Our industrial fire service sends crews into tank farms, tunnels and halls where nobody should stand close to the fire. We want a tracked firefighting robot that goes in ahead of them, carries its first water and then works from a hydrant.

1. It carries 1,700 L of water and at least 160 L of foam concentrate, and throws water or foam at a fire 25 m away.
2. The pump gives at least 300 L/min at 16 bar.
3. It refills from our hydrants through a Storz C coupling, and can work up to 45 m from its supply.
4. It reaches 3.5 km/h on level ground, climbs 25° with a full tank, and clears 180 mm between its tracks.
5. On ground sloping up to 10° in any direction, the water must not heel over with the machine.
6. It stands facing the fire. Radiant heat must be kept off tank, hoses and electronics.
7. It makes no exhaust, charges from our 48 V chargers, and pumps at full output for two hours on one charge.
8. If the radio link is lost or a stop is pressed, it halts and holds itself on the slope. A dead machine must be towable.
9. For transport, with the nozzles about level, it fits within 5.0 m length, 2.2 m width and 3.0 m height. Dry mass is at most 3,400 kg.
10. Drives and batteries can be reached with the water tank in place. Nothing lifted in a battery change weighs over 30 kg.
11. We expect 20 a year. The maker is a sheet-metal and welding shop with its own lathes. There is no money for press tools or moulds; a simple foundry pattern is the most we would pay for.
12. This is a premium product: working in front of a fire comes before price.

---

**1. What slope, tank and jet ask for**
I plan on 2,800 kg dry. A first tally of the pieces says about 3,020 kg, so I size for 4,900 kg loaded, or 48 kN. A 25° slope then takes 48 × sin 25° = 20.3 kN. Braking a full tank (2,080 kg) at 0.5 g gives 10 kN. Water at 16 bar leaves at √(2 × 1.6 MPa / 1,000 kg/m³) = 57 m/s, so 340 L/min pushes back with 320 N.

**2. Fire in front, hose behind**
Shield and nozzles stand at the front, the tank amidships, the hose reel at the rear. A reel in front would make the robot drive over its own hose.

**3. A raised sprocket at the front**
The sprocket shaft enters the hull, whose floor is 266 mm up. At the idler's height of 190 mm it would pass underneath, so the sprocket sits at 378 mm and the track runs in a triangle. It has 13 teeth at 72 mm pitch, a working radius of 149 mm.

**4. Two belts and a chain**
- Each side has a 48 V motor of 24 N m, 45 N m peak. The reduction is 112/22 × 112/25 × 23/11 = 47.7.
- At 90% efficiency the sprocket gets 1,030 N m, and 1,930 N m for short spells. The slope takes 20.3 / 2 × 0.149 = 1,510 N m before rolling losses.
- A third belt would avoid the chain, but at 1,930 N m a 112-tooth pulley pulls 13.5 kN. The 62 mm belt is good for 8 kN, so it would need 105 mm of width; the duplex chain needs 68 mm. At peak the chain carries about 20.7 kN against 106 kN breaking load.
- The brake sits on the chain shaft, so no belt lies between it and the track. Its 800 N m becomes 1,670 N m at the sprocket.

**5. Wheels that give, an idler that mostly doesn't**
Four road wheel stations a side ride on sprung arms in pairs. Each spring's 5.6 kN acts 56 mm above the pin and the axle lies 98 mm out, so a station lifts beyond 3.2 kN, by 17 mm. Front wheel and idler stations are rigid in height. The idler rests on a recoil spring preloaded to 24.5 kN. On the slope it sees about twice the track's pull, 20.3 kN plus rolling losses, and stays on its stop.

**6. A tank that stays level**
A fixed tank is simpler. But its water is centred about 1,590 mm up, and at 10° moves 276 mm sideways. On a cross joint, with its roll axis 950 mm up, it moves 165 mm, and the surface stays level over the outlet. Two self-locking 15 kN rams, 270 mm behind the joint and 250 mm to each side, work both axes. Braking puts 10 kN × 0.57 m = 5.7 kN m on them, or 10.6 kN each. Two 8 mm webs carry the pedestal's fore-and-aft load to the hull floor.

**7. A folded tank with walls inside**
Walls are 3 mm stainless steel, folded at the waist. Two cross baffles and two long ones break up the surge. Their tabs are welded shut from outside.

**8. Two skins and a mist**
A 2 mm outer skin stands 30 mm off a 1.5 mm liner, so the hot sheet touches the inner one only at its standoffs. Six mist nozzles give 1.8 L/min, which takes up 68 kW if it all evaporates. Twelve more cool the tank.

**9. Both jets in the pan axis's plane**
The water and foam pipes lie one above the other in the plane of the pan axis, so the jet makes no pan torque. The water jet passes 220 mm above the tilt axis: 320 N × 0.22 m = 70 N m, against 110 N m from the gear motor. Both worm gears lock themselves.

**10. Fifty metres in two layers**
One layer needs 28 turns, 1.7 m of drum, and leaves no room for the pump beside it. Two layers of 13 turns hold 13 × 2π × (0.281 + 0.341) = 50.8 m on 790 mm. At 40 rpm the inner layer runs at 1.18 m/s, faster than the tracks' 1.1 m/s. The drive's 320 N m pulls 0.94 kN at the outer layer; dragging the empty 58 kg hose at a friction of 0.6 takes 0.34 kN. The level wind moves 60.5 mm a turn, 40 mm/s of its 45.

**11. Power, cables and stopping**
Sixteen 51.2 V, 61 Ah modules make 50 kWh, in four stacks on the hull floor. Pump, foam pump, converter and cooling draw 403 A: 976 Ah / 403 A = 2.4 h. Cables cross the bulkheads in one middle way, and pass deck, nose and console foot by sealed entries; turret leads climb the mast behind the shield. The nozzle hoses hang in a bow with slack for the turret's range. Two relay channels drop the contactor and the spring-applied brakes on a pressed stop or after 0.5 s without signal. A hand lever frees the brakes for towing and blocks driving until it is laid back.

**Making**
- Hull, frames, shield and housings: laser-cut, folded and welded steel. No press tools.
- Wheels: ductile iron, sand cast and turned. Three patterns serve 28 wheels a robot, 560 a year; pockets have 2° of draft.
- Bearing seats of wheels, bogies and tank joint: bored after welding, because welding pulls them out of line.
- Drive shafts and wheel axles: turned 42CrMo4. Tank, drum and hose guide frame: stainless steel.
- Bought: tracks, motors, belts, chains, brakes, bearings, rams, pumps, valves, batteries, nozzles, electronics.

**Assembly and service**
1. Join track frames and cross members; fit recoil units, bogies, road wheels and idlers.
2. Bolt on the hull with eight M16; fit shafts, belts, chains, brakes and motors, then front wheels, return wheels and tracks.
3. Fit electrics, rear batteries and pumps, then reel, deck and console.
4. Set cradle and tank on the joint; add mast, turret and outer shield.
5. Slide in drive lid, front batteries and battery lid from the side, under the tank. They come out the same way.

**Check against the brief**
- Water, 1,700 L: met. The two tapered halves hold 794 + 929 = 1,723 L, of which the baffles take about 5 L. A tank 30 mm narrower would hold 1,686 L, about 1% too little. It can't grow taller instead: at full tilt its top front edge already comes up to the turret hoses, and that clearance has to be checked.
- Concentrate, 160 L: met, 183 L.
- Throw: to be tested.
- Pump, 300 L/min: met by its rating, 340 L/min at 16 bar. The 11 mm water nozzle itself passes about 323 L/min.
- Supply, 45 m: met, Storz C and 50 m of hose, which leaves 5 m for a last turn on the drum (1.8 m) and the way to the ground.
- Speed, 3.5 km/h: met, 4.0 km/h at 3,400 rpm.
- Slope: met on torque for short spells only. The continuous rating covers nearly 17° before rolling losses; how long the motors last at 25°, and whether the tracks grip there (tan 25° = 0.47), is to be tested. Driving onto a sharp ramp is missed: the hose sheave hangs 425 mm up, well behind the tracks, and touches the ground at the foot of one steeper than about 14°. Hose guide, reel and pump shelf must all go up, as the drum's rim would touch from about 18° and the shelf from about 23°; how far, and what it costs in height, balance and the rear camera's view, has to be worked out.
- Clearance, 180 mm: met, 200 mm under the cross members.
- Level water, 10°: met standing, 15° about either axis and 12° diagonally. The rams take about 5 s for 10°, or 6.5 s diagonally, so a safe speed onto slopes has to be worked out. On 25° the tank leans 10°.
- Heat: to be tested. A stop or lost link also cuts pump, mist and air conditioner in front of the fire; how long the robot stands that must be calculated.
- Exhaust: none, all drives are electric.
- Charge: the socket is for 48 V; whether the buyer's chargers suit 51.2 V lithium iron phosphate modules is to be asked. Two hours: met when new, 2.4 h. Modules aged to 80% give 1.9 h, so earlier replacement or more capacity is needed.
- Stop, hold and tow: safe holding is missed. 1,670 against 1,510 N m leaves only a tenth, which a damp or worn lining can use up. Each brake must give about 1,100 N m, 1.5 times the need; as that can slow the robot at 0.64 g and puts 1,100 × 23/11 = 2,300 N m on each sprocket, rams, pedestal, chain, shafts and recoil springs have to be recalculated, and so has tipping in a sudden stop on 25°. The rest to be tested.
- Size, 5.0 × 2.2 × 3.0 m: met, about 4,480 × 1,990 × 2,700 mm. Raised nozzles reach 3.1 m.
- Dry mass, 3,400 kg: met on the estimate of 3,020 kg, but over my own 2,800 kg.
- Access: met for drives and front batteries; the rear stacks are to be proved on the first machine. The heaviest module is 26 kg.
- Tooling: no press tools or moulds, but three foundry patterns. The brief speaks of one, so the buyer must agree to three. The tread plates are cut from bought rolled sheet, as pressing ribs into plain sheet would need a small embossing tool. The ribs are ground off under the screws, and under the service port's gasket to keep that tight. Cost: not costed.

Still open: a skid turn on concrete with a full tank takes an estimated 1,750 N m at each sprocket, which the motors give only for short spells and with a tenth to spare. If measuring shows more, motors or reduction must grow.

Trade-offs I accept: at the motors' full peak the idler sees 25.9 kN and gives about 3 mm. The level wind stops 43 mm short of the outermost turns, so the hose runs in at a slight angle there. Beyond 25° of pan, the controller must keep the nozzles above -10° to clear the shield.

**Not yet in the model below**
- Brakes, height of reel, hose guide and pump shelf: no release without them.

design.py (build123d, millimetres) builds the pieces and their assembly, and ends with product, the parts list, where each made piece names the folder of its shop programs. Its other words: bodies: what moves as one, the first standing still; joins: how the copies of a body hold; joints: a tree, each at 0 in the pose drawn; stops: copies that meet at the end of a range; loops: pins that close a linkage; couples: gears, screws, belts and cables; rolls: how it runs on the floor; springs: their two ends; cables: drawn only; order: each copy with the way it comes from, and how far; show: about six seconds of the product at work; along: threaded on before the wire is fixed; bends: pressed aside as the other moves; carries: the load of its use; yearly: how many are made in a year; spec: the ratings, loads, sizes and flows of such a product; drives: what moves each axis; tools: tool points with their payload. Part 1 of 8:

FILE: design.py
"""Tracked firefighting robot: 48 V carrier, double heat shield, twin-nozzle turret, levelled tank, hose reel.

x runs to the rear and z up; "near" is the -y side and "far" the +y side.
"""

import math
from functools import cache, partial
from typing import NamedTuple

from build123d import *


X, Y, Z = Vector(1, 0, 0), Vector(0, 1, 0), Vector(0, 0, 1)
SIDES = NEAR, FAR = -1, 1
SIDE_NAMES = {NEAR: "near", FAR: "far"}
CUT = Mode.SUBTRACT
CLEAR = {4: 4.5, 5: 5.5, 6: 6.6, 8: 9, 10: 11, 12: 13.5, 14: 15.5, 16: 17.5, 20: 22}  # ISO 273 clearance holes
HEXAGON = {6: (10, 4, 5.2), 8: (13, 5.3, 6.8), 10: (16, 6.4, 8.4), 12: (18, 7.5, 10.8), 14: (21, 8.8, 12.8), 16: (24, 10, 14.8), 20: (30, 12.5, 18)}  # flats, head, nut
WASHERS = {10: (28, 10.5, 4), 12: (24, 13, 2.5), 14: (44, 15, 3), 16: (30, 17, 3)}  # outside, bore, thickness: DIN 6340 and ISO 7093 on slots, ISO 7089 on the cradle's tabs and in the hub caps
KEYS = {25: (8, 7, 4), 30: (8, 7, 4), 35: (10, 8, 5), 40: (12, 8, 5), 60: (18, 11, 7)}  # DIN 6885: width, height, depth in the shaft
BEND_R = {1.5: 2, 2: 3, 3: 4, 4: 5, 6: 8, 8: 10}  # inside radius for each thickness
WELD_FOOT = (32, 3)  # diameter and thickness of the feet of spacers and nozzles on thin sheet
SLIP, CLAMP_GAP, KEY_PLAY = 0.05, 1, 0.3  # taken off a shaft for a slip fit; by which a shaft ends short of its clamped hub; room over a key
SQUEEZE = 0.15  # of the gaskets
SEAL_T = 3  # of the deck's gaskets
SEAL_LIFT = (1 - SQUEEZE) * SEAL_T

# Hull
HULL_Y, HULL_T, FLOOR_T, LID_T = 470, 8, 6, 3
NOSE_X, TAIL_X, BELLY_Z, DECK_Z = -1135, 1345, 260, 812
LID_SEAT = DECK_Z + SEAL_LIFT
INSIDE_Y, FLOOR_Z, LID_Z = HULL_Y - HULL_T, BELLY_Z + FLOOR_T, LID_SEAT + LID_T
KEEL = [(NOSE_X, DECK_Z), (NOSE_X, 400), (-935, BELLY_Z), (1275, BELLY_Z), (TAIL_X, 330)]
TOW_LUG, TOW_HOLE, TOW_Y = (90, 56, 15), 24, 95  # under the nose: length, height and thickness, and the hole for a shackle
FLANGE_Y, LID_Y, LID_SCREW_Y, COVER_SCREW_Y = 570, 528, 510, 552
LID_JOINTS, LID_GAP = (-932, -486, -110, 591, 1129), 6  # the drive lid opens belts, chains, brakes and inverters, and comes off with tanks and mast in place
LIDS = {lid: (front + LID_GAP / 2, rear - LID_GAP / 2)
        for lid, front, rear in zip(("nose", "drive", "battery", "middle", "rear", "console"), (NOSE_X - LID_GAP / 2, *LID_JOINTS), (*LID_JOINTS, TAIL_X - LID_GAP / 2))}
DECK_GASKET_W, SEAL_CAP, SEAL_GRIP = 36, (20, 2.5), 0.6  # under the lids' screws; the cap of the T seals between the lids, and their stem's squeeze on each side
TAIL_SEAL, APRON_GRIP = (7, 8), 0.15  # the strip that is squeezed between console foot and tail plate; the apron's stretch round the pedestal
LID_SCREW_XS = {"nose": (-962,), "drive": (-895, -710, -525), "battery": (-440, -150), "middle": (-70, 240, 550), "rear": (630, 860, 1090), "console": (1155, 1318)}
DRIVE_WALL_X, BULKHEAD_T = -490, 5
DRAIN_XS, DRAIN_D = (-665, -275, 10, 800), 20  # one in each bay: the deck is sealed against spray, and condensate drains out
DUCT_Z = 660  # cable way through the bulkheads
TAIL_Y, TAIL_Z, TAIL_T, TAIL_LIP, TAIL_SILL_Y = 925, (305, 830), 6, 46, 850
TAIL_STAY, TAIL_STAY_ZS = (400, 8), (574, 765)  # length and thickness; they box in the tail plate's overhang
TREAD_X, TREAD_Z, TREAD_T, TREAD_SCREWS = (-480, 995), (280, 560), 3, 5
TREAD_RIB, TREAD_PITCH, TREAD_RIB_Z = (32, 4, 1.5), 40, 330  # length and width of a rib's top, and its height
PORT, PORT_R, PORT_T = (420, 505), 103, 3
PORT_HOLE = (90, (PORT[0], PORT[1] - 15))
VENT, VENT_D, VENT_PITCH, VENT_FIELD = (1130, 450), 20, 28, (8, 9)  # holes in a long row, and rows
COOLER_Y, VENT_COLLAR = -310, (240, 220)  # the air conditioner draws outside air through the vent, by a square collar
OUTLET_SLOT, OUTLET_PITCH, OUTLET_SLOTS = (230, 20), 30, 7  # and blows it out through slots in the floor
AIR_Z, AIR_HOSE, FAN_SPIGOT = 440, 88, (80, 25)  # a fan sends the cooled air forward to the drive bay, and it returns by the cable way
TRAY_VENTS, TRAY_VENT_D = ((495, 705), (1040, 705)), 16  # under the far housing, for the pump inverter's fan
PYRAMID_TOP, PYRAMID_BASE, PYRAMID_Z, PYRAMID_T = (-330, 480, 390), (-425, 575, 470), 872, 2
SLOPE_COVER, SLOPE_WINDOW, SLOPE_SCREW_Y, CLINCH = (500, 84), (430, 54), 235, (8.75, 0.9, 11, 4)  # on the rear slope; the nuts' hole, shank, body and height
SLOPE_KNOB, KNOB_STUD = (0, 14), 14
BOX_X, BOX_Y, BOX_Z, BOX_EAVE, COVER_T, TRAY_T = (-460, 1290), 900, 566, (810, 782), 2, 3  # side housings
TRAY_Z, TRAY_LIP_Z = BOX_Z + TRAY_T, BOX_Z + 36
RIB_XS = (BOX_X[0], 400, BOX_X[1] - TRAY_T)
RIB_WAYS, HAND_HOLE = ((640, 690), (780, 630)), (1150, -550)  # for cables and hoses; for the fill valve's hose clamps
BOX_SCREW_XS, BOX_SCREW_Z = (-430, -15, 420, 850, 1260), 586
EAVE_RUN = (BOX_Y - BOX_EAVE[0], DECK_Z + COVER_T - BOX_EAVE[1])
STRIP_W, STRIP_T = 22, 6  # tapped strips behind thin sheet
SIDE_WAY, DECK_WAY, NOSE_WAY, TAIL_WAY = (1060, 620), (-880, -70), (8, 695), (250, 720)  # cable ways in sides, drive lid, nose and tail plate

# Running gear: places are (x, z), widths count from a track's middle
TRACK_Y, TRACK_W, TRACK_T, TRACK_PITCH, CORD = 640, 300, 45, 72, 12
LUG_Y, LUG_H, TOOTH_HOLE = (62, 87), 32, (40, 36)  # the guide lugs run between the frame and the wheels' inner faces
GROOVE_DEPTH, GROOVE_W, GROOVE_DRAFT = 25, 28, 12  # between the tread's lugs: depth, and width at the floor
CHEVRON = ((-30, 22), (6, 80), (20, TRACK_W / 2))  # each lug's curve, along and across the track, from the middle channel to the edge
SINK = 0.5  # the wheels press so far into the rubber
FRONT_R, ROAD_R, IDLER_R, SPROCKET_R, SPROCKET_TEETH = 100, 85, 145, 137, 13
FRONT_WHEEL, IDLER, RETURN_WHEEL = (-770, TRACK_T + FRONT_R), (864, TRACK_T + IDLER_R), (-203, 366)
SPROCKET = (-860, 378)  # raised, behind the shield's cheek
ROAD_X, ROAD_PITCH = -442, 276
ROAD_WHEELS = [(ROAD_X + k * ROAD_PITCH, TRACK_T + ROAD_R) for k in range(4)]
STATIONS = [FRONT_WHEEL, *ROAD_WHEELS, RETURN_WHEEL, IDLER]
GROUND_WHEELS = [at for at in STATIONS if at != RETURN_WHEEL]
FRAME_Y, FRAME_T, FRAME_Z, FRAME_END = 44, 6, (98, 280), 650
FRAME_WINDOW, FRAME_BAR_Z = (-705, -535, 148, 182), 124  # behind the front wheel, and the underside of the bar below it
FRAME_NOSE = (715, 180)  # end and top of the plates' reach inside the fork
BOGIE_PIN, BOGIE_SWING, BOGIE_T, BOGIE_BOSS = (40, 104), 10, 20, 52  # each pair of road wheels rides on a split bogie, whose two arms press one spring: their pins from its middle
BOGIE_SPRING, BOGIE_SPRING_Z, BOGIE_TONGUE = (56, 12, 160), 160, (14, 22)  # outside, wire and fitted length; a tongue of each arm holds it in place
BOGIE_STOP, BOGIE_STOP_Z, BOGIE_EAR = 20, 82, (70, 68)  # on level ground the arms' heels rest against a square bar; half width and foot of the frame's ear
BOGIE_BUSH, BOGIE_TAPPED = (30, 38, 46, 4), 30  # bore, seat, flange, flange thickness; pins and stop bar are tapped so deep, and clamped between the frame plates
BOGIE_XS = [ROAD_X + (2 * k + 0.5) * ROAD_PITCH for k in range(2)]
HOUSING_D, HOUSING_Y, AXLE_D, AXLE_SHOULDER, AXLE_Y, RIM_Y, CAP_H, CAP_SEAT = 76, 84, 30, 37, 106, (90, 145), 52, 37
HUB_BOSS, SPOT_D, SPOT_DEPTH = 39, 88, 2  # each wheel's boss against its bearing, and the seat of its cap
CAST_DRAFT, CAST_STOCK = 2, 2.5
WHEEL_BEARING, BEARING_FLOAT = (30, 62, 23.8), 0.3  # 3206-2RS, and the end float of each pair in its housing
IDLER_RIBS, IDLER_RIB_T, IDLER_POCKET_R, IDLER_POCKET_Y, IDLER_CORNER = 12, 7, (57, 131), (103, 135), 7
CROSS_XS, CROSS_W, CROSS_H, CROSS_T, CROSS_BOLT_YS = (-590, 580), 100, 60, 8, (-420, -110, 110, 420)
CROSS_REACH, SOCKET_HOLE = TRACK_Y + FRAME_Y + FRAME_T + 10, 36  # the holes let a socket reach the nuts
BEAM_X, BEAM_Z, BEAM_HOLE = (-55, 335), (200, 292), (20, 45, 35)  # the hole, from the front and the lower edge
FORK_BOLTS, FORK_BOLT_D, FORK_Y, FORK_T, FORK_Z, BRIDGE_X, BRIDGE_T = ((535, 138), (675, 138)), 20, 50.5, 12, (88, 195, 272), 705, 20
FORK_GUIDE = (30, 50, 4)  # the fork slides on four flanged guides: diameter, flange and its thickness
RUN_IN, TAKE_UP = 40, 45  # two nuts on the recoil rod set the idler so far each way from a new, taut track
RECOIL_X, RECOIL_Z, RECOIL, RECOIL_SEAT = -205, 231, 30, (50, 58)  # the recoil unit lies between the frame plates: its seat's bolts, its stroke, the seat's length and height
RECOIL_SPRING, RECOIL_ROD, RECOIL_THREAD = (84, 20, 300), 24, (645, 795)  # outside, wire and fitted length; the rod, and its M20 end
SPROCKET_T, SPROCKET_TOOTH, SPROCKET_HUB = 25, 26, (100, 65)
END_CAP_T, EYE, EYES = 8, (62, 14), ((-590, 192), (622, 192))  # the cross members' caps; the lashing eyes' diameter and bar, and their places
RETURN_BORE, RETURN_BOLT = 18, 280  # the hull hides the inner return wheel's cap, so one bolt from outside clamps both wheels

# Track drive: two toothed belts and a duplex chain, 47.7:1, with the brake behind both belts
DRIVE_Y, DRIVE_T, DRIVE_FLANGE_Y, DRIVE_BOLT_Y, DRIVE_BOLT_ZS = 230, 8, 155, 177, (460, 600, 740)
DRIVE_SHIM = 2  # picked to fill the gap between drive plate and bulkhead
BELT_PITCH, BELT_TEETH, PULLEY_TEETH = 8, 140, {"first": (22, 112), "second": (25, 112)}
CHAIN_PITCH, CHAIN_LINKS, CHAIN_TEETH, ROLLER_D, CHAIN_ROWS = 25.4, 38, (11, 23), 15.88, 31.88  # 16B-2
LANES = {"first": (266, 21), "second": (322, 62), "chain": (405, 68)}  # middle and width
STAGE_ANGLES = (103, 3, -84)  # sprocket shaft to chain shaft to belt shaft to motor
SHAFTS = {"Belt shaft": (30, 186, 520), "Chain shaft": (40, 92, 531), "Sprocket shaft": (60, 158, TRACK_Y + SPROCKET_HUB[1] - CLAMP_GAP)}  # diameter, from, to
KEYWAYS = {"Belt shaft": [(254, 354)], "Chain shaft": [(95, 165), (293, 433)], "Sprocket shaft": [(370, 433), (560, 700)]}
COLLAR_D, COLLAR_Y, SPROCKET_GRIP = 70, (437, HULL_Y + 2), 0.03  # the end bolt clamps hub and bearing against the sprocket shaft's collar, on a seat of 60 n6
MOTOR_D, MOTOR_L, MOTOR_SPIGOT, MOTOR_PCD, MOTOR_BOX = 200, 140, 110, 165, (70, 130)
HUB_GRIP = 0.04  # pulleys, chain wheels and brake drums are so much tighter than their shafts, and keyed
BELT_TRAVEL = 12  # motor and belt shaft slide so far in their slots to tension the belts
CHAIN_TRAVEL = (-3, 9)  # the chain shaft's bearings swing about their front bolts, and so lift it to tension the chain
JACK_LUG, LUG_AXIS, LUG_GAP, TENSION_L = (30, 22, 12), 11, 8, 45  # a jack screw pushes each sliding bearing: its lug, its height, the gap, its length
BELT_WINDOW, WINDOW_LAP, WINDOW_SCREWS = (-1016, -568, 585, 695), 30, 6  # the belts are changed through it; screws in each long row
BRAKE_LEGS, BRAKE_Y, BRAKE_D, BRAKE_HUB, BRAKE_LUG = [(x, z) for x in (-45, 45) for z in (-72, 72)], 172, 200, 64, 135
UNITS = {  # flange bearings: bore, length, width, bolt spacing, bolt, flange, housing and overall height
    "UCFL206": (30, 148, 80, 117, 14, 14, 31, 40), "UCFL208": (40, 175, 100, 144, 14, 15, 36, 51),
    "UCF210": (50, 143, 143, 111, 14, 18, 40, 55), "UCF212": (60, 175, 175, 143, 16, 20, 48, 69)}

# Shield: corners of the +y half on the outer face
SHIELD_TOP, SHIELD_NOSE, SHIELD_CHIN = Vector(-1150, 355, 2300), Vector(-1587, 380, 953), Vector(-1426, 362, 410)
SHIELD_CORNER, SHIELD_TIP = Vector(-1406, 950, 908), Vector(-440, 985, 541)
CHEEK_TOP, CHEEK_FOOT = (425, 2282), (900, 408)  # y, z
WING_UPPER, WING_LOWER = [(-1060, 2250), (-1001, 1103), (-383, 680)], [(-537, 268), (-1122, 268)]  # x, z
SHIELD_T, SHIELD_GAP, LINER_T, LINER_END = 2, 30, 1.5, -490  # air gap and liner
LINER_DEPTH = SHIELD_T + SHIELD_GAP + LINER_T
CLEAT, CLEAT_T, CLEAT_SCREW, LINER_SEAM = (40, 45), 4, 28, 0.5  # the lower wing's liner unscrews from cleats, to free the track and the belt window: width and leg, the screw's place
CLEATS = {"Wing cleat": ("upper wing", (160, 520, 880)), "Cheek cleat": ("lower cheek", (160, 420))}  # the liner that they are welded to, and how far down the seam
SCREW_ROW = (-240, 0, 240)
SHIELD_SCREWS = {
    "brow": [(y, z) for z in (2205, 1635, 1043) for y in SCREW_ROW], "chin": [(y, z) for z in (905, 477) for y in SCREW_ROW],
    "upper cheek": [(410, 1615)], "lower cheek": [(441, 905), (864, 868), (426, 480), (832, 478)],
    "upper wing": [(-1101, 2160), (-1169, 1565), (-1279, 989), (-1064, 1084), (-564, 716)],
    "lower wing": [(-1301, 817), (-1173, 391), (-685, 395), (-627, 572)]}
MIST_D, MIST_WALL, MIST_R, MIST_RISE, MIST_ENDS, MIST_TAIL, MIST_IN = 18, 2, 36, 32, ((393, 2190), (812, 1015)), 62, 85
MIST_OVER = 24  # pipe beyond the top nozzle
UNION_L, FILL_UNION_L, COCK_L, G34 = 45, 60, (20, 75), (26.4, 1.814)  # hose unions on mist and fill pipes; the foam tank's socket and cock
PANELS = {"centre": ("brow", "chin"), "upper": ("upper wing", "upper cheek"), "lower": ("lower wing", "lower cheek")}

# Mast behind the shield
BRACKET_Y, BRACKET_T, BRACKET_FLANGE_Y, MAST_BOLT_Y, MAST_BOLT_ZS = 260, 8, 360, 325, (450, 600, 750)
NUT_STRIP = (40, 12)  # width and thickness, inside the nose
POST, POST_FOOT, RUNG_ZS = (40, 60, 3), 1000, (1600, 2110)
WIDE_BEAM, STRUT_TOP_X, STAY = (-1200, 1300), -1062, ((-1150, 1345), (-1092, 2110))
SHELF_Z, SHELF_T = 2160, 10

# Slewing ring: a bolted crossed roller bearing
SLEW_D = 55  # bore
SLEW_OD = 120  # outer diameter
SLEW_B = 15  # width
SLEW_PITCH = 85  # rollers' circle
SLEW_ROLLER = 6.0  # roller diameter, about
SLEW_N = 8  # holes in each ring
SLEW_PCI = 65  # inner ring's holes' circle
SLEW_TH = 5  # inner ring's thread, right through
SLEW_PCO = 105  # outer ring's holes' circle
SLEW_HOLE = 5.5  # outer ring's screw hole
SLEW_HEAD = 9.5  # counterbore diameter
SLEW_SINK = 5.4  # counterbore depth

# Turret: head places are (u, w), to the rear and upward from the tilt axis
PAN_X, TILT_AT, TILT = -975, Vector(-930, 0, 2375), 9
TABLE_D, TABLE_T, TURRET_SHAFT, SLEW_SPACER = 130, 14, 25, 2
SLEW_Z = SHELF_Z + SHELF_T + SLEW_SPACER
TABLE_Z = SLEW_Z + SLEW_B + TABLE_T
YOKE_Y, YOKE_T, TILT_BUSH = 45, 8, (25, 32, 39, 3.5)
END_PLAY = 0.5  # at each flanged bush
WORM_BOX, WORM_BOLTS, WORM_MOTOR = (110, 54), 84, (43, 185)  # gear motors: side and thickness, screw spacing, the motor's offset and reach
TABLE_SHAFT, TILT_SHAFT = SLEW_Z + SLEW_B - SHELF_Z + WORM_BOX[1], (-YOKE_Y - YOKE_T, YOKE_Y + YOKE_T + WORM_BOX[1])
TABLE_KEY, TILT_KEY = (6 - TABLE_SHAFT, 46 - TABLE_SHAFT), (TILT_SHAFT[1] - 46, TILT_SHAFT[1] - 6)
FOAM_W, WATER_W, PIPE_D, PIPE_WALL, G2 = 55, 220, 60, 6, (59.6, 2.309)
PIPES = {"Foam pipe": (-165, 150), "Water pipe": (-165, 185)}
UNION_REACH, ELBOW_LEAD, ELBOW_TURN, ELBOW_SWING = 84, 140, 78, 15  # from each pipe's end to its union's end and its elbow's corner; the elbows swing toward the near side, so the hoses pass the mast's strut
HOSE_COUPLING, HOSE_TAIL = (46, 132), 176  # from the elbow's corner to the coupling's two ends, and to the ferrule's end
PIPE_THREAD, ELBOW_R, CARRIER_T, TILT_HUB, TILT_PIN = 25, 45, 6, 45, 8
HOOD_Y, HOOD_T, HOOD_LIP = 90, 2, 16  # the side plates lie on the inner housing, and turn a lip in at the front
HOOD = [(-107, -42), (-73, 268), (57, 278), (153, 107), (138, -84)]
HOOD_SCREW, HOOD_STUD, STUD_FLANGE = (-6, 228), (-45, 125), (7.5, 1)  # the stud is welded inside each plate
HOUSING_AT, HOUSING_LEAN = (-91, 10), 6  # the foot of the inner housing's front, which leans back like the plates' edge
HOUSING_H, HOUSING_R, HOUSING_DEPTH, HOUSING_RECESS = 272, 40, 92, 12  # its height, the inside radius of its shoulders, its depth, and how far its front plate lies inside the rim
HOOD_SKIRT = 88  # the housing's walls and the far plate end so high, above the tilt motor
CAMERA_AT, CAMERA, CAMERA_LENS, CAMERA_PITCH = (-55, 214), (70, 34, 48), 22, 36  # the video camera looks through the front plate, beside the water nozzle; its screws' spacing
THERMAL, THERMAL_AT = (90, 50, 76), (8, 140)  # the thermal camera stands on the hood's far side, where its two lenses see past the foam barrel
THERMAL_Y, THERMAL_SCREWS = HOOD_Y + HOOD_T + THERMAL[1] / 2, [(THERMAL_AT[0] + u, THERMAL_AT[1]) for u in (20, THERMAL[0] - 15)]
BARREL_U, BARREL_D, BARREL_T, RING_D, RING_W, RING_BACK, BARREL_PCD = (-712, -452), 186, 1.5, 214, 24, 10, 104
RING_SCREW, RING_SCREW_Z, RING_ANGLES, RING_PLAY = (5, 16), 6, (45, 135, 225, 315), 0.3  # four radial set screws peg each ring to the barrel and let it grow in the heat
GAUZE_T, GAUZE_PITCH, GAUZE_MESH, GAUZE_BOSS = 1, 7, 5.5, 36  # the 2 mm meshes are drawn coarser
FOAM_VALVE_L = 50
FOAM_BODY_L = PIPES["Foam pipe"][0] - FOAM_VALVE_L - BARREL_U[1] - RING_BACK

# Water tank and its levelling mount, about the tank's middle
TANK_X, TANK_T, TANK_FLOOR_T, BAFFLE_T, BAFFLE_X = 10, 3, 4, 2, 340  # walls and baffles
TANK = [(687, 687, 1184), (782, 787, 1550), (547, 624, 2042)]  # inside: half length, half width, height
CRADLE_Z = TANK[0][2] - TANK_FLOOR_T
HATCH_D, NECK_H, HATCH_LID, HATCH_STUD_R, GASKET_T = 400, 35, (480, 4), 222, 4
HATCH_Y, HATCH_FILLER = 300, (148, 0)
BREATHER_D, BREATHER_PORT = 150, (90, 32)  # vent and overflow, with four ports: 970 L/min raise the tank by 0.03 bar
BAFFLE_TAB, BAFFLE_SLOT, BAFFLE_TAB_ZS = 26, (3, 30), (1265, 1502, 1599, 1811, 1993)  # the baffles' tabs are welded shut in slots of the walls
TANK_MIST_Z, MIST_SAG, TANK_MIST_XS, TANK_MIST_YS = 1568, 15, (-562, -157, 248, 653), (-600, -200, 200, 600)
SUCTION, FILL, SOCKET_H = (40, -400, 1070), (100, -300, 1045), 40
SWIRL_PLATE, SWIRL_Y = (300, 220, 50), -450  # roofs the outlet against an air-drawing vortex, and turns a flange to the fill jet: length, width and clear height
STRAINER, STRAINER_LEG = (197, 270, 325, 410), (Vector(-0.3, 0.76, -0.55).normalized(), 110)  # along its run: flange, branch, screen cap and the end of its drain; the way and length of its inlet
GEAR_AT, GEAR_ANGLE = (160, 105, 918), -34  # the fill line's ball valve and pressure reducer stand in line on the pyramid, behind the pedestal: their outlet, and the way to their inlet
COCK_END, COCK_STEM, LEVER_LEAN, COCK_FOOT = 150, 100, 50, (36, 42)  # from the outlet; the foot's face and depth from the axis
REDUCER_END, BONNET_X, GAUGE_X, GAUGE_SEAT, G14 = 320, 198, 260, 32, (13.2, 1.337)
VALVE_BRACKET, COCK_SCREWS = (15, 165, 6), [(COCK_STEM + s * 25, -28) for s in SIDES]
TANK_VALVE, TANK_DRAIN = (100, 140), (-100, 663)  # the outlet's ball valve: where it starts on the elbow's run, and its length; the drain cock, at the edge that the rams can lower
LEVEL_SENSOR, SENSOR_L, PROBE_D = (-620, 1860), 195, 24
SENSOR_WAY = Vector(0, TANK[2][0] - TANK[1][0], TANK[2][2] - TANK[1][2]).normalized()  # level, as seen from the sloping wall
CRADLE_TUBE, CRADLE_X, CRADLE_Y, STUD_X, TAB_T = (60, 60, 3), 610, 590, 650, 8
ROLL_Z, PITCH_Z, CROSS_BLOCK, CHEEK_T, CHEEK_R = 950, 1020, 100, 20, 48
PIVOT_BUSH = (50, 60, 70, 5)  # bore, seat, flange, flange thickness
PIVOT_PIN, CROSS_PIN, PIVOT_BOSS = 170, 10, 74  # the pins' length, their spring pins, the cradle's bosses
CHEEK_Y = CROSS_BLOCK / 2 + END_PLAY + PIVOT_BUSH[3]
JIG_HOLE, JIG_HOLES = 8, (48, 80)  # beside the pedestal's bushes, for the welding jig and the boring set-up: half spacing and distance
WEB_Y, WEB_TOP, WEB_WAY_Z, CHEEK_FOOT_Z, CHEEK_WAIST_Z = 76, 882, 770, 740, 915  # two webs and a cap box the pedestal in, from the hull floor up between its cheeks
PEDESTAL_HOLE, APRON, APRON_Y, APRON_WAY = (160, 212), (190, 260), 98, (0, 98)  # a rubber apron closes the pyramid round it: its size, the cheeks' half width there, and a cable's way
CROSS_Z = (-45, PITCH_Z - ROLL_Z + 45)
RAM_X, RAM_Y, RAM_Z, RAM_LUG, RAM_BALL = 270, 250, (645, 1075), (48, 45, 12), 44
RAM_BEAM, GAITER_D, GAITER_HOLE, GAITER_FOLD, GAITER_FOLDS = (80, 80, 5), 165, 170, (22, 11), 13  # the depth and height of each fold
LEVEL_RANGE = 15
FOAM_TANK_X, FOAM_TANK_Y, FOAM_TANK_Z, FOAM_TANK_T, FOAM_CAP = (-1320, -980), 650, 1245, 2, (-1060, -500)
FOAM_FLOOR_Z = LID_Z + LID_T
FOAM_OUTLET = (-560, FOAM_FLOOR_Z + 35)

# Console
POST_YS, POST_X, POST_T, CONSOLE_FOOT_T = (-430, 0, 430), (1165, 1262), 10, 6
CONSOLE_FOOT_Z = LID_SEAT + CONSOLE_FOOT_T
CONSOLE_Y, CONSOLE_T, CONSOLE_Z = 580, 4, (1265, 1425)
CONSOLE = [(POST_X[1], CONSOLE_Z[0]), (POST_X[1], CONSOLE_Z[1]), (1370, CONSOLE_Z[1]), (1430, 1322), (1510, 1322), (1510, CONSOLE_Z[0])]
POD_Y, POD_W, POD_X = 215, 290, (1373, 1478, 1508)
PANEL_Z = (1030, 1262)
CONSOLE_WAY, POD_WAY_X = (1322, -25), 1464  # cable ways
CONSOLE_TOPS = ("Marker lamp", "Display", "Radio", "Reset button", "Stop receiver", "Rear camera")
FLOOR_SCREW_YS = (-540, -180, 180, 540)
END_SCREWS, LEDGE_SCREW_YS, POD_SCREWS = ((1380, 1300), (1380, 1330)), (375, 425), (-105, (-15, -40))  # they hold the cable clips inside, which are not drawn

# Hose reel
REEL, REEL_Y, REEL_R, SPOKES, SPOKE = (1850, 770), -365, 445, 8, (40, 40, 2)
CORE_R, CORE_L, CORE_T, HUB_DISC, HOSE_D, HOSE_BORE, HOSE_TURNS = 250, 790, 2, (495.8, 4), 62, 50, 13
HOSE_PITCH = (CORE_L - HOSE_D - 2) / (HOSE_TURNS - 1)
REEL_TUBE, TUBE_HOLE = (60.3, 5), 36  # runs through the drum from stub to stub, and carries the water to the gooseneck
CORE_WAY, CORE_WINDOW = CORE_L / 2 - (HOSE_TURNS - 3) / 2 * HOSE_PITCH, (56, 38)  # the gooseneck leaves the core this far from the near flange; the window's width and angle
GOOSE_D, GOOSE_WALL, GOOSE_R, GOOSE_TURN = 48, 4, 100, 168  # its pipe, its bend, and the angle at which it leaves the tube
ARM_HALF, ARM_T, ARM_LIP, ARM_FOOT = 485, 6, 45, 70
ARM_X = TAIL_X + TAIL_T
ARM = [(ARM_X, 325), (1400, 325), (2440, 812), (2440, 940), (ARM_X, 812)]
ARM_BOLT_OUT, ARM_BOLT_ZS = 45, (400, 560, 720)
STUB_D, STUB_BORE, STUB_IN, STUB_OUT, REEL_SHAFT = 50, 34, 375, {NEAR: 560, FAR: 675}, 35
BEARING_PLATE, PLATE_BOLTS = (220, 160, 6), [(s * 96, b) for s in SIDES for b in (-52, 0, 52)]  # the near bearing's plate, square to the arm's top edge
REEL_FEET, REEL_BOX, REEL_FOOT_T = ((-115, -40), (115, -40)), (180, 120, 62), 16  # the gear motor: side, thickness, stand-off
DRIVE_STUB = ARM_HALF + ARM_T + REEL_BOX[2]
REEL_KEY, SWIVEL_THREAD = (DRIVE_STUB + 15, DRIVE_STUB + 105), (38, 1.5, 28)
FEED_Y, FEED_D, FEED_WALL, FEED_KNEE, FEED_END, FEED_R = -975, 54, 3, (1265, 688), 1170, 200
FEED_ELBOW, SWIVEL_REACH, ELBOW_TAIL = 60, 70, (46, 30)
FEED_BRACKET, FEED_HOLE, FEED_SLOT = (1050, 665, 770), 56, 84  # its front, its cheek's foot and its top; its hole takes up 4 mm of the weldments' scatter each way
G112, FEED_THREAD, FEED_NUT, FEED_UNION = (47.8, 2.309), (-55, 22), (60, 13, 72), (25, 65)  # G1 1/2 bulkhead thread; its lock nuts' flats, height and flange; the union's thread and length
RED_PIPE_X, RED_PIPE_Y, RED_PIPE_Z, SADDLE_T = (760, 1122), -700, 878, 6
BAR, BAR_SIDE, BAR_END, BAR_BOLT = (2355, 865), 60, (130, 70, 10), 48  # the level wind's rail and its end flanges
TRAVERSE, TRAVERSE_MOTOR, CARRIAGE = (-45, 595), (56, 140), (45, 80, 37)  # the guide's travel; the carriage's reach along x, below and above the rail's middle
CARRIAGE_WAIST = 50  # between its two legs it is no deeper than above, and clears the sheave
BRACKET_BOLTS = [(BAR[0] + s * 28, BAR[1] - 60) for s in SIDES]
GUIDE_Y, GUIDE_HALF, GUIDE_T = -640, 140, 6
SHEAVE, SHEAVE_R, GUIDE_ROLLERS = (2525, 645), 220, ((2505, 1045), (2795, 695))
SHEAVE_SPOKES, SHEAVE_SPOKE, SHEAVE_WINDOW = 6, 26, (48, 150)
GUIDE_BAR, BAR_OVER = (25, 25, 3), 24  # the frame's square tube, and how far it runs past an end bolt
GUIDE_FOOT_Z, GUIDE_RUNG_Z, TIE_REACH, CLIP_REACH = 880, 985, 85, 180  # the post's bolt and its rung; the lower bar's second bolt from the sheave's, the clip from the top roller
LIFT_ROLLERS, LIFT_HALF = ((2335, 931), (2430, 895)), GUIDE_HALF - GUIDE_T  # they carry the hose from either layer over the carriage to the sheave
KEEPER_END = (14, 30)  # the rear roller keeps the hose in the sheave; its sprung spindle is pressed in by hand to lift it out and lay the hose in
COUPLING_RISE, COUPLING_WAY, COUPLING_TAIL = 62, X.rotate(Axis.Y, 15), (70, 30)  # its ferrule's diameter and reach
CLIP_T, CLIP_W, CLIP_MOUTH, CLIP_GRIP = 1.2, 30, 60, 0.4  # the coupling is parked in a spring clip
PUMP_Y, PUMP_SHELF, PUMP_AXIS = 560, (620, 400, 500), 150  # shelf: length, width, height
SUCTION_PORT = (-175, -55, 170)  # from the pump's middle
VALVE_YS, MIST_PORT_YS, PORT_Z = (-140, 0, 140), (110, 140, 170), 40  # the manifold's water, foam and inlet ports, and its mist ports

# Bought units on four feet: length, width, height but for the lamps and console fittings
FOOT_T, FOOT_OUT = 4, 10
CASES = {
    "Power box": (210, 300, 220), "Air conditioner": (VENT_COLLAR[0], 280, 320), "Converter": (130, 90, 60), "Controller": (130, 110, 45), "Computer": (130, 130, 70),
    "Traction inverter": (150, 140, 80), "Pump inverter": (300, 200, 80), "Foam pump": (280, 150, 150), "Fill valve": (120, 100, 170),
    "Valve manifold": (130, 440, 125), "Inclinometer": (50, 50, 30), "Marker lamp": (56, 60, 36), "Work lamp": (60, 70, 26), "Display": (60, 170, 24),
    "Stop button": (56, 56, 50), "Radio": (60, 110, 34), "Charge socket": (70, 84, 36), "Main pump": (480, 320, 20),
    "Main switch": (70, 84, 36), "Reset button": (36, 36, 26), "Stop box": (250, 140, 84), "Fuse box": (60, 70, 40), "Duct fan": (120, 120, 90), "Brake release": (160, 60, 50),
    "Stop receiver": (60, 90, 40), "Front camera": (50, 50, 22), "Rear camera": (50, 50, 22)}
NECKED, NECK = ("Charge socket", "Main switch"), (59, 20)  # their insulating necks carry the terminals through the hull's side
INVERTER = (-832, 78)  # the traction inverters lie side by side under the drive lid
EYEBALLS, EYEBALL, EYEBALL_AIM = ("Front camera", "Rear camera"), (44, 28, 24), (0, -1, 1)  # driving cameras under the nose and on the console: ball, its height, lens, and its aim
FIXINGS = {  # into tapped plate, through thin sheet with a nut, into the console's sheet
    "Unit screw": ("Power box", "Air conditioner", "Converter", "Controller", "Computer", "Traction inverter", "Inclinometer", *NECKED, "Main pump", "Stop box", "Fuse box", "Duct fan", "Front camera"),
    "Unit bolt": ("Pump inverter", "Foam pump", "Fill valve", "Valve manifold", "Brake release"),
    "Console screw": ("Marker lamp", "Work lamp", "Display", "Radio", "Stop button", "Reset button", "Stop receiver", "Rear camera")}
GROMMETS = {  # the hole's width, height and corner radius, and the sheet's thickness
    "Deck grommet": (76, 60, 25, LID_T), "Side grommet": (60, 60, 30, HULL_T), "Rib grommet": (80, 80, 40, TRAY_T), "Tail grommet": (80, 80, 40, TAIL_T), "Duct grommet": (110, 140, 20, BULKHEAD_T),
    "Foot grommet": (24, 170, 10, CONSOLE_FOOT_T), "Console grommet": (24, 170, 10, CONSOLE_T), "Pod grommet": (40, 40, 20, CONSOLE_T), "Tray plug": (130, 130, 65, TRAY_T),
    "Air grommet": (100, 100, 50, BULKHEAD_T), "Nose grommet": (76, 60, 25, FLOOR_T), "Reel grommet": (76, 60, 25, TAIL_T)}
ENTRIES = {  # the grommets that face the weather are split, sit in oval holes so that they can't twist, and have a tight bore for each cable: its place and diameter
    "Deck grommet": {"valves": (12, 0, 12), "near brake": (-4, -15, 7), "far brake": (-4, 15, 7), "lever": (-17, 0, 6)},
    "Nose grommet": {"pan": (-16, -9, 8), "video": (-16, 10, 6), "tilt": (0, -9, 8), "thermal": (0, 10, 6), "foam": (16, -9, 6)},
    "Reel grommet": {"reel": (0, 0, 16), "level wind": (-12, 14, 8)}, "Foot grommet": {k: (0, 12 * k - 62, 6) for k in range(12)}}
GROMMET_LIP, GROMMET_WALL, GROMMET_BEAD = 3, 5, 2.5  # the bead is the lip that is pushed through
BATTERY, BATTERY_XS, BATTERY_Y, BATTERY_TIERS = (360, 400, 130), (-298, 780), 255, 4  # four stacks of plug-together modules, low enough to be lifted out under the tank by hand
BATTERY_ROD, ROD_INSET, BATTERY_GRIP = 545, 20, (120, 30, 25)  # each stack's tie rods, and the hand holds in a module's top
TERMINAL, TERMINAL_ZS, BUS_ZS = (60, 24), (680, 705), (620, 645)  # on each stack's top module; the height of the long leads
BOARD, BOARD_Z, BOARD_HOLES, PLUG_H = (234, 100, 1.6), 14, [(x, y) for x in (-110, 0, 110) for y in (-27, 27)], 12  # on the stop box's bosses
STOP_WALL, STOP_POST, GLAND, GLAND_Z, GLAND_PITCH = 4, 14, (16, 8, 25), 68, 23  # the gland: thread, length inside and outside
PLUGS = {name: ((k - 4.5) * GLAND_PITCH, 41 * SIDES[k % 2])  # each in line with its gland
         for k, name in enumerate(("lever", "receiver", "reset", "far brake", "controller", "near brake", "far stop", "contactor", "near stop", "supply"))}


# Modelling helpers: pad, bore, turn, fold, saw and pipe work on the piece that is being built

def facing(at, way, across=None):
    """The place at a point whose z runs along way and whose x leans toward across."""
    way = Vector(way).normalized()
    across = Vector(across) if across is not None else X if abs(way.X) < 0.9 else Y
    return Plane(Vector(at), x_dir=across - way * way.dot(across), z_dir=way).location


def outline(*corners):
    """A closed sketch; a third number rounds that corner."""
    with BuildSketch() as sketch:
        Polygon(*[tuple(c)[:2] for c in corners], align=None)
        for c in corners:
            if isinstance(c, tuple) and len(c) > 2 and c[2]:
                fillet(sketch.vertices().sort_by_distance((c[0], c[1], 0))[0], c[2])
    return sketch.sketch


def oblong(a0, a1, b0, b1, radius=0):
    return outline((a0, b0, radius), (a1, b0, radius), (a1, b1, radius), (a0, b1, radius))


def centred(a, b, radius=0, at=(0, 0)):
    """An oblong about its middle."""
    return oblong(at[0] - a / 2, at[0] + a / 2, at[1] - b / 2, at[1] + b / 2, radius)


def discs(d, *centres):
    with BuildSketch() as sketch:
        with Locations(*(centres or [(0, 0)])):
            Circle(d / 2)
    return sketch.sketch


def slots(length, width, angle, *centres):
    with BuildSketch() as sketch:
        with Locations(*centres):
            SlotOverall(length, width, rotation=angle)
    return sketch.sketch


def alongside(points, start, end):
    """The strip between two distances to the left of an open line."""
    points = [Vector(p) for p in points]
    lefts = [Z.cross(q - p).normalized() for p, q in zip(points, points[1:])]
    mitres = [(a + b) / (1 + a.dot(b)) for a, b in zip(lefts[:1] + lefts, lefts + lefts[-1:])]
    near, far = ([p + mitre * distance for p, mitre in zip(points, mitres)] for distance in (start, end))
    return outline(*near, *far[::-1])


def polar(radius, angle, about=(0, 0)):
    return about[0] + radius * math.cos(math.radians(angle)), about[1] + radius * math.sin(math.radians(angle))


def grid(a, b):
    return [(i * a / 2, j * b / 2) for i in SIDES for j in SIDES]


def pad(sketch, axis, start, end, mode=Mode.ADD):
    """Extrudes a sketch in (y, z), (x, z) or (x, y) between two values of the third axis."""
    low = min(start, end)
    plane, way = {"x": (Plane.YZ.offset(low), X), "y": (Plane.XZ.offset(-low), Y), "z": (Plane.XY.offset(low), Z)}[axis]
    extrude(sketch.moved(plane.location).faces(), amount=abs(end - start), dir=way, mode=mode)


def bore(d, places, reach=20):
    """Holes along each place's z, reaching so far to either side of it."""
    with Locations(*places):
        Cylinder(d / 2, 2 * reach, mode=CUT)


def turn(*profile, place=Location(), mode=Mode.ADD):
    """Revolves a profile of (radius, z) about a place's z."""
    add(Solid.revolve(outline(*profile).face().moved(Plane.XZ.location), 360, Axis.Z).moved(place), mode=mode)


def steps(*runs):
    """Profile points for runs of (diameter, from, to)."""
    return [point for d, start, end in runs for point in ((d / 2, start), (d / 2, end))]


def pipe(points, radius, outside, inside):
    """A hollow run through points, with bends of that radius."""
    with BuildLine() as path:
        FilletPolyline(*points, radius=radius)
    start = facing(points[0], Vector(points[1]) - Vector(points[0]))
    for d, mode in ((outside, Mode.ADD), (inside, CUT)):
        add(Solid.sweep(discs(d).face().moved(start), path.wire()), mode=mode)


def rim(points):
    return zip(points, points[1:] + points[:1])


def normal(points):
    return sum((p.cross(q) for p, q in rim(points)), Vector()).normalized()


def clip(points, at, way):
    """What lies of a polygon on the side of a plane that way points to."""
    kept = []
    for p, q in rim(points):
        a, b = (p - at).dot(way), (q - at).dot(way)
        if a > -1e-5:
            kept.append(p)
        if a * b < 0 and min(abs(a), abs(b)) > 1e-5:
            kept.append(p + (q - p) * (a / (a - b)))
    return kept


def lay(axis, value, points):
    """Points of a plane at that value of an axis, in space."""
    return [Vector({"x": (value, a, b), "y": (a, value, b), "z": (a, b, value)}[axis]) for a, b in points]


def strips(axis, profile, start, end):
    """The faces of a folded section that runs along an axis."""
    return [lay(axis, start, pair) + lay(axis, end, pair[::-1]) for pair in zip(profile, profile[1:])]


def fold(t, toward, *faces):
    """Sheet of thickness t on flat faces, with a bend where each meets an earlier one; the first is thickened toward that way."""
    r, flats, bends = BEND_R[t], list(faces), []
    normals = [normal(faces[0]) * math.copysign(1, normal(faces[0]).dot(toward))]
    for k, flange in enumerate(faces[1:], 1):
        j, at, line = next((j, p, (q - p).normalized()) for j, face in enumerate(faces[:k]) for p, q in rim(face)
                           if sum((c - p).cross((q - p).normalized()).length < 1e-3 for c in flange) > 1 and normal(face).cross(normal(flange)).length > 1e-3)
        u, v = (line.cross(sum(face, Vector()) / len(face) - at).cross(line).normalized() for face in (faces[j], flange))
        axis, angle = v.cross(u).normalized(), (-u).get_angle(v)
        reach = r + t if v.dot(normals[j]) > 0 else -r
        setback = abs(reach) * math.tan(math.radians(angle / 2))
        normals.append(normals[j].rotate(Axis((0, 0, 0), axis), angle))
        flats[j], flats[k] = clip(flats[j], at + u * setback, u), clip(flats[k], at + v * setback, v)
        bends.append((j, k, at + u * setback, at + v * setback, line, reach, axis, angle))
    solids = [Solid.extrude(Face(Wire.make_polygon(flat)), n * t) for flat, n in zip(flats, normals)]
    for j, k, root, tip, line, reach, axis, angle in bends:
        spans = [[(p - root).dot(line) for p in flats[i] if (p - edge).cross(line).length < 1e-3] for i, edge in ((j, root), (k, tip))]
        a, b, up = root + line * max(map(min, spans)), root + line * min(map(max, spans)), normals[j]
        solids.append(Solid.revolve(Face(Wire.make_polygon([a, b, b + up * t, a + up * t])), angle, Axis(root + up * reach, axis)))
    add(solids[0].fuse(*solids[1:], tol=1e-4) if bends else solids[0])


class Tube(NamedTuple):
    """A sawn length from start to end; section is (w, h, wall) or (d, wall), and cuts are the normals of mitred ends."""
    start: Vector
    end: Vector
    across: Vector
    section: tuple
    cuts: tuple = (None, None)

    @property
    def place(self):
        return facing(self.start, self.end - self.start, self.across)


def saw(tube):
    *size, wall = tube.section
    length, frame, spare = (tube.end - tube.start).length, Plane(tube.place), 2 * max(size)
    with BuildSketch() as section:
        for inset, mode in ((0, Mode.ADD), (wall, CUT)):
            if len(size) == 1:
                Circle(size[0] / 2 - inset, mode=mode)
            else:
                RectangleRounded(size[0] - 2 * inset, size[1] - 2 * inset, 2 * wall - inset, mode=mode)
    pad(section.sketch, "z", -spare, length + spare)
    for at, cut, inward in zip((0, length), tube.cuts, (1, -1)):
        way = Z if cut is None else Vector(cut.dot(frame.x_dir), cut.dot(frame.y_dir), cut.dot(frame.z_dir))
        split(bisect_by=Plane((0, 0, at), z_dir=way * math.copysign(1, way.Z * inward)), keep=Keep.TOP)


def keyway(d):
    """The slot of a hub on a shaft of that diameter, toward the sketch's second axis."""
    width, height, depth = KEYS[d]
    return oblong(-width / 2, width / 2, 0, d / 2 - depth + height + KEY_PLAY)


class Loop:
    """A belt's pitch line, anticlockwise round wheels of (centre, radius, belt length a turn)."""

    def __init__(self, *wheels):
        self.wheels, self.runs, self.starts = wheels, [], []
        self.leaves = [math.degrees(math.atan2(b[1] - a[1], b[0] - a[0]) - math.acos((r - q) / math.dist(a, b))) for (a, r, _), (b, q, _) in rim(wheels)]
        self.length = 0
        for k, ((a, r, round_length), (b, q, _)) in enumerate(rim(wheels)):
            wrap, ends = (self.leaves[k] - self.leaves[k - 1]) % 360, (polar(r, self.leaves[k], a), polar(q, self.leaves[k], b))
            self.starts.append(self.length)
            self.runs.append((wrap, wrap / 360 * round_length, ends))
            self.length += wrap / 360 * round_length + math.dist(*ends)

    def at(self, s):
        """The place so far along, with x pointing out of the loop."""
        k = max(i for i, start in enumerate(self.starts) if start <= s % self.length)
        (centre, r, _), (wrap, arc, (p, q)), s = self.wheels[k], self.runs[k], s % self.length - self.starts[k]
        if s < arc:
            angle = self.leaves[k - 1] + wrap * s / arc
            return Location(polar(r, angle, centre), angle)
        return Location(polar(s - arc, self.leaves[k] + 90, p), self.leaves[k])

    def phase(self, k, pitch):
        """The angle at which wheel k holds a tooth."""
        return self.leaves[k - 1] + (-self.starts[k] % pitch) / self.wheels[k][2] * 360

    def wire(self, offset=0):
        arcs = [[polar(r + offset, self.leaves[k - 1] + self.runs[k][0] * f, c) for f in (0, 0.5, 1)] for k, (c, r, _) in enumerate(self.wheels)]
        return Wire([edge for a, b in rim(arcs) for edge in (Edge.make_three_point_arc(*a), Edge.make_line(a[2], b[0]))])

    def band(self, inner, outer):
        return Face(self.wire(outer), [self.wire(inner)])


def toothed(pitch, teeth, chain=False):
    """Pitch radius and belt length a turn of a pulley or chain wheel."""
    return pitch / 2 / math.sin(math.pi / teeth) if chain else pitch * teeth / math.tau, pitch * teeth


def centre_distance(small, large, length):
    distance = length / 4
    for _ in range(30):
        distance += (length - Loop(((0, 0), *small), ((distance, 0), *large)).length) / 2
    return distance


# Places that follow from the sizes

BULKHEAD_XS = (DRIVE_WALL_X, TANK_X - CHEEK_Y - CHEEK_T - BULKHEAD_T, TANK_X + CHEEK_Y + CHEEK_T)
PULLEYS = {stage: [toothed(BELT_PITCH, n) for n in teeth] for stage, teeth in PULLEY_TEETH.items()}
CHAIN_WHEELS = [toothed(CHAIN_PITCH, n, chain=True) for n in CHAIN_TEETH]
BELT_SPANS = {stage: centre_distance(*pair, BELT_PITCH * BELT_TEETH) for stage, pair in PULLEYS.items()}
CHAIN_SHAFT = polar(centre_distance(*CHAIN_WHEELS, CHAIN_PITCH * CHAIN_LINKS), STAGE_ANGLES[0], SPROCKET)
BELT_SHAFT = polar(BELT_SPANS["second"], STAGE_ANGLES[1], CHAIN_SHAFT)

MOTOR = polar(BELT_SPANS["first"], STAGE_ANGLES[2], BELT_SHAFT)
BRAKE_BOLTS = [(CHAIN_SHAFT[0] + a, CHAIN_SHAFT[1] + b) for a, b in BRAKE_LEGS]
SHAFT_AT = {"Belt shaft": (BELT_SHAFT, "UCFL206"), "Chain shaft": (CHAIN_SHAFT, "UCFL208"), "Sprocket shaft": (SPROCKET, "UCF212")}
LOOPS = {
    **{stage: Loop((small, *PULLEYS[stage][0]), (large, *PULLEYS[stage][1])) for stage, small, large in (("first", MOTOR, BELT_SHAFT), ("second", BELT_SHAFT, CHAIN_SHAFT))},
    "chain": Loop((CHAIN_SHAFT, *CHAIN_WHEELS[0]), (SPROCKET, *CHAIN_WHEELS[1]))}
TRACK = Loop(*[(c, r + CORD, math.tau * (r + CORD)) for c, r in ((SPROCKET, SPROCKET_R), (FRONT_WHEEL, FRONT_R), (IDLER, IDLER_R), (RETURN_WHEEL, ROAD_R))])
TRACK_LUGS = round(TRACK.length / TRACK_PITCH)
BOGIE_PINS, BOGIE_STOPS = [(x + s * BOGIE_PIN[0], BOGIE_PIN[1]) for x in BOGIE_XS for s in SIDES], [(x, BOGIE_STOP_Z) for x in BOGIE_XS]
BOGIE_AXLE = Vector(ROAD_WHEELS[1]) - Vector(BOGIE_PINS[1])  # from an arm's pin
FRAME_SILL = BOGIE_PIN[1] + BOGIE_AXLE.rotate(Axis.Z, BOGIE_SWING).Y + HOUSING_D / 2  # the road wheels' housings stop against it
BOSS_Y = FRAME_Y - END_PLAY - BOGIE_BUSH[3]
ROD_WAYS = [(BELLY_Z - CROSS_H / 2 - RECOIL_Z, CROSS_REACH + s * TRACK_Y) for s in SIDES]  # through a cross member, which serves front and rear
SPRING_XS = (RECOIL_SEAT[0] / 2, RECOIL_SEAT[0] / 2 + RECOIL_SPRING[2])
HUB_START = HULL_Y + UNITS["UCF212"][7]  # the sprocket's hub is clamped against its bearing
WINDOW_EDGE = [edge + s * WINDOW_LAP / 2 for edge, s in zip(BELT_WINDOW, SIDES * 2)]
WINDOW_HOLES = [(WINDOW_EDGE[0] + k * (WINDOW_EDGE[1] - WINDOW_EDGE[0]) / (WINDOW_SCREWS - 1), z) for z in WINDOW_EDGE[2:] for k in range(WINDOW_SCREWS)] + [(x, sum(WINDOW_EDGE[2:]) / 2) for x in WINDOW_EDGE[:2]]
MOTOR_BOLTS = [polar(MOTOR_PCD / 2, 45 + 90 * k) for k in range(4)]
BARREL_BOLTS = [polar(BARREL_PCD / 2, 45 + 90 * k) for k in range(4)]
RING_SCREWS = [Rot(0, 0, angle) * facing((RING_D / 2, 0, RING_SCREW_Z), X) for angle in RING_ANGLES]
BARREL_L = BARREL_U[1] - BARREL_U[0]
FEED_SLOPE = Vector(FEED_KNEE[0] - REEL[0], 0, FEED_KNEE[1] - REEL[1]).normalized()
ARM_SLOPE = math.degrees(math.atan2(ARM[3][1] - ARM[4][1], ARM[3][0] - ARM[4][0]))
PLATE_HOLES = [polar(b, ARM_SLOPE + 90, polar(a, ARM_SLOPE, REEL)) for a, b in PLATE_BOLTS]
FEED_PATH = [Vector(REEL[0], FEED_Y, REEL[1]) + FEED_SLOPE * SWIVEL_REACH, Vector(FEED_KNEE[0], FEED_Y, FEED_KNEE[1]), Vector(FEED_END + FEED_ELBOW, FEED_Y, FEED_KNEE[1])]
HEAD = Pos(TILT_AT) * Rot(0, TILT, 0)
HOUSING = Pos(HOUSING_AT[0], 0, HOUSING_AT[1]) * Rot(0, HOUSING_LEAN, 0)  # on the head, with x into the housing
CAMERA_SCREWS = [(CAMERA_AT[0], CAMERA_AT[1] + s * CAMERA_PITCH / 2) for s in SIDES]
TAIL = Pos(ELBOW_LEAD, 0, 0) * facing((0, 0, 0), X.rotate(Axis.Y, ELBOW_TURN))  # on a hose elbow, with z down its coupling
ON_TANK = Pos(TANK_X, 0, 0)
GEAR = Pos(GEAR_AT) * Rot(0, 0, GEAR_ANGLE)
STRAINER_INLET = ON_TANK * facing(Vector(FILL) - X * STRAINER[1], STRAINER_LEG[0]) * Pos(0, 0, STRAINER_LEG[1])


def slew_holes(circle, about=(0, 0)):
    return [polar(circle / 2, (k + 0.5) * 360 / SLEW_N, about) for k in range(SLEW_N)]


def unit_bolts(unit, centre=(0, 0)):
    spacing = UNITS[unit][3]
    holes = [(s * spacing / 2, 0) for s in SIDES] if "FL" in unit else grid(spacing, spacing)
    return [(centre[0] + a, centre[1] + b) for a, b in holes]


def sided(p, side):
    return Vector(p.X, side * p.Y, p.Z)


def meet(face, depth=0, x=None, y=None, z=None):
    """The point with two given coordinates that lies so far under a face."""
    n, given = normal(face), (x, y, z)
    known = Vector(*[value or 0 for value in given])
    free = (X, Y, Z)[given.index(None)]
    return known + free * (((face[0] - known).dot(n) - depth) / n.dot(free))


@cache
def facets():
    """The shield's flat faces by name and side, anticlockwise from outside."""
    top = meet([SHIELD_NOSE, SHIELD_TOP, SHIELD_CORNER], y=CHEEK_TOP[0], z=CHEEK_TOP[1])
    foot = meet([SHIELD_NOSE, SHIELD_CORNER, SHIELD_CHIN], y=CHEEK_FOOT[0], z=CHEEK_FOOT[1])
    half = {
        "upper cheek": [SHIELD_NOSE, SHIELD_TOP, top, SHIELD_CORNER], "lower cheek": [SHIELD_NOSE, SHIELD_CORNER, foot, SHIELD_CHIN],
        "upper wing": [SHIELD_CORNER, top, *(meet([SHIELD_CORNER, top, SHIELD_TIP], x=x, z=z) for x, z in WING_UPPER), SHIELD_TIP],
        "lower wing": [SHIELD_CORNER, SHIELD_TIP, *(meet([SHIELD_CORNER, SHIELD_TIP, foot], x=x, z=z) for x, z in WING_LOWER), foot]}
    faces = {(name, s): [sided(p, s) for p in face[::s]] for name, face in half.items() for s in SIDES}
    faces["brow", 0] = [sided(SHIELD_NOSE, NEAR), sided(SHIELD_TOP, NEAR), SHIELD_TOP, SHIELD_NOSE]
    faces["chin", 0] = [sided(SHIELD_CHIN, NEAR), sided(SHIELD_NOSE, NEAR), SHIELD_NOSE, SHIELD_CHIN]
    return faces


def liner_place(facet, side):
    """In the middle of a liner's thickness, turned over on the near side."""
    face = facets()[facet, FAR]
    n = normal(face)
    return facing(sided(face[0] - n * (LINER_DEPTH - LINER_T / 2), side), sided(n, side) * side, sided(face[1] - face[0], side))


def panel_faces(names, side, depth, seam):
    """Facets of the shield, sunk by depth and trimmed to their neighbours."""
    faces = []
    for name in names:
        face = [p - normal(facets()[name, side]) * depth for p in facets()[name, side]]
        for (other, s), neighbour in facets().items():
            if (other, s) != (name, side):
                n = normal(neighbour)
                face = clip(face, neighbour[0] - n * (depth + (0 if s == side and other in names else seam)), -n)
        faces.append(face)
    return faces


def shield_points(depth, only=None):
    """The places of the shield's screws, so far under its outer face."""
    places = []
    for (name, side), face in facets().items():
        for a, z in SHIELD_SCREWS[name] if only is None or (name, side) in only else ():
            at = meet(face, x=a, z=z) if "wing" in name else meet(face, y=a * (side or 1), z=z)
            places.append(facing(at - normal(face) * depth, normal(face)))
    return places


def cleat_places(name, sides=SIDES):
    """On a seam of the lower wing's liner, with y into that liner and z out of it."""
    facet, runs = CLEATS[name]
    wing, other = (normal(facets()[each, FAR]) for each in ("lower wing", facet))
    corner, down = max(*panel_faces(["lower wing"], FAR, LINER_DEPTH, 0), key=lambda p: p.Z), wing.cross(other).normalized()
    inward = wing * wing.dot(other) - other
    return [facing(sided(corner + down * math.copysign(run, -down.Z), s), sided(wing, s), sided(inward, s).cross(sided(wing, s))) for s in sides for run in runs]


def liner_screws(sides=SIDES):
    return [place * Pos(0, CLEAT_SCREW, LINER_T) for s in sides for name in CLEATS for place in cleat_places(name, [s])]


def mist_line(side):
    """The foot of a cheek's top nozzle, with x down the pipe, and the distance to the bottom nozzle."""
    face = facets()["upper cheek", side]
    top, bottom = (meet(face, y=side * y, z=z) for y, z in MIST_ENDS)
    return facing(top, normal(face), bottom - top), (bottom - top).length


MIST_SPAN = mist_line(FAR)[1]
MIST_STATIONS = (0, MIST_SPAN / 2, MIST_SPAN)
MIST_PATH = [(-MIST_OVER, 0, MIST_RISE), (MIST_SPAN + MIST_TAIL, 0, MIST_RISE), (MIST_SPAN + MIST_TAIL, 0, MIST_RISE - MIST_IN)]
BROW, CHIN, FAR_WING = facets()["brow", 0], facets()["chin", 0], facets()["upper wing", FAR]
POST_Y, POST_DEPTH = BRACKET_Y + BRACKET_T + POST[0] / 2, LINER_DEPTH + POST[1] / 2
RIM_REACH = REEL_R * math.cos(math.pi / SPOKES) - SPOKE[0] / 2
RIM_HALF = RIM_REACH * math.tan(math.pi / SPOKES) - SPOKE[0] / 2 / math.cos(math.pi / SPOKES)
GUIDE_TOP, GUIDE_REAR, GUIDE_HUB = lay("y", 0, [*GUIDE_ROLLERS, SHEAVE])
STAY_WAY, LOWER_WAY = (GUIDE_REAR - GUIDE_TOP).normalized(), (GUIDE_REAR - GUIDE_HUB).normalized()
STAY_UNDER = Y.cross(STAY_WAY)  # post and lower bar are mitred against this face of the stay
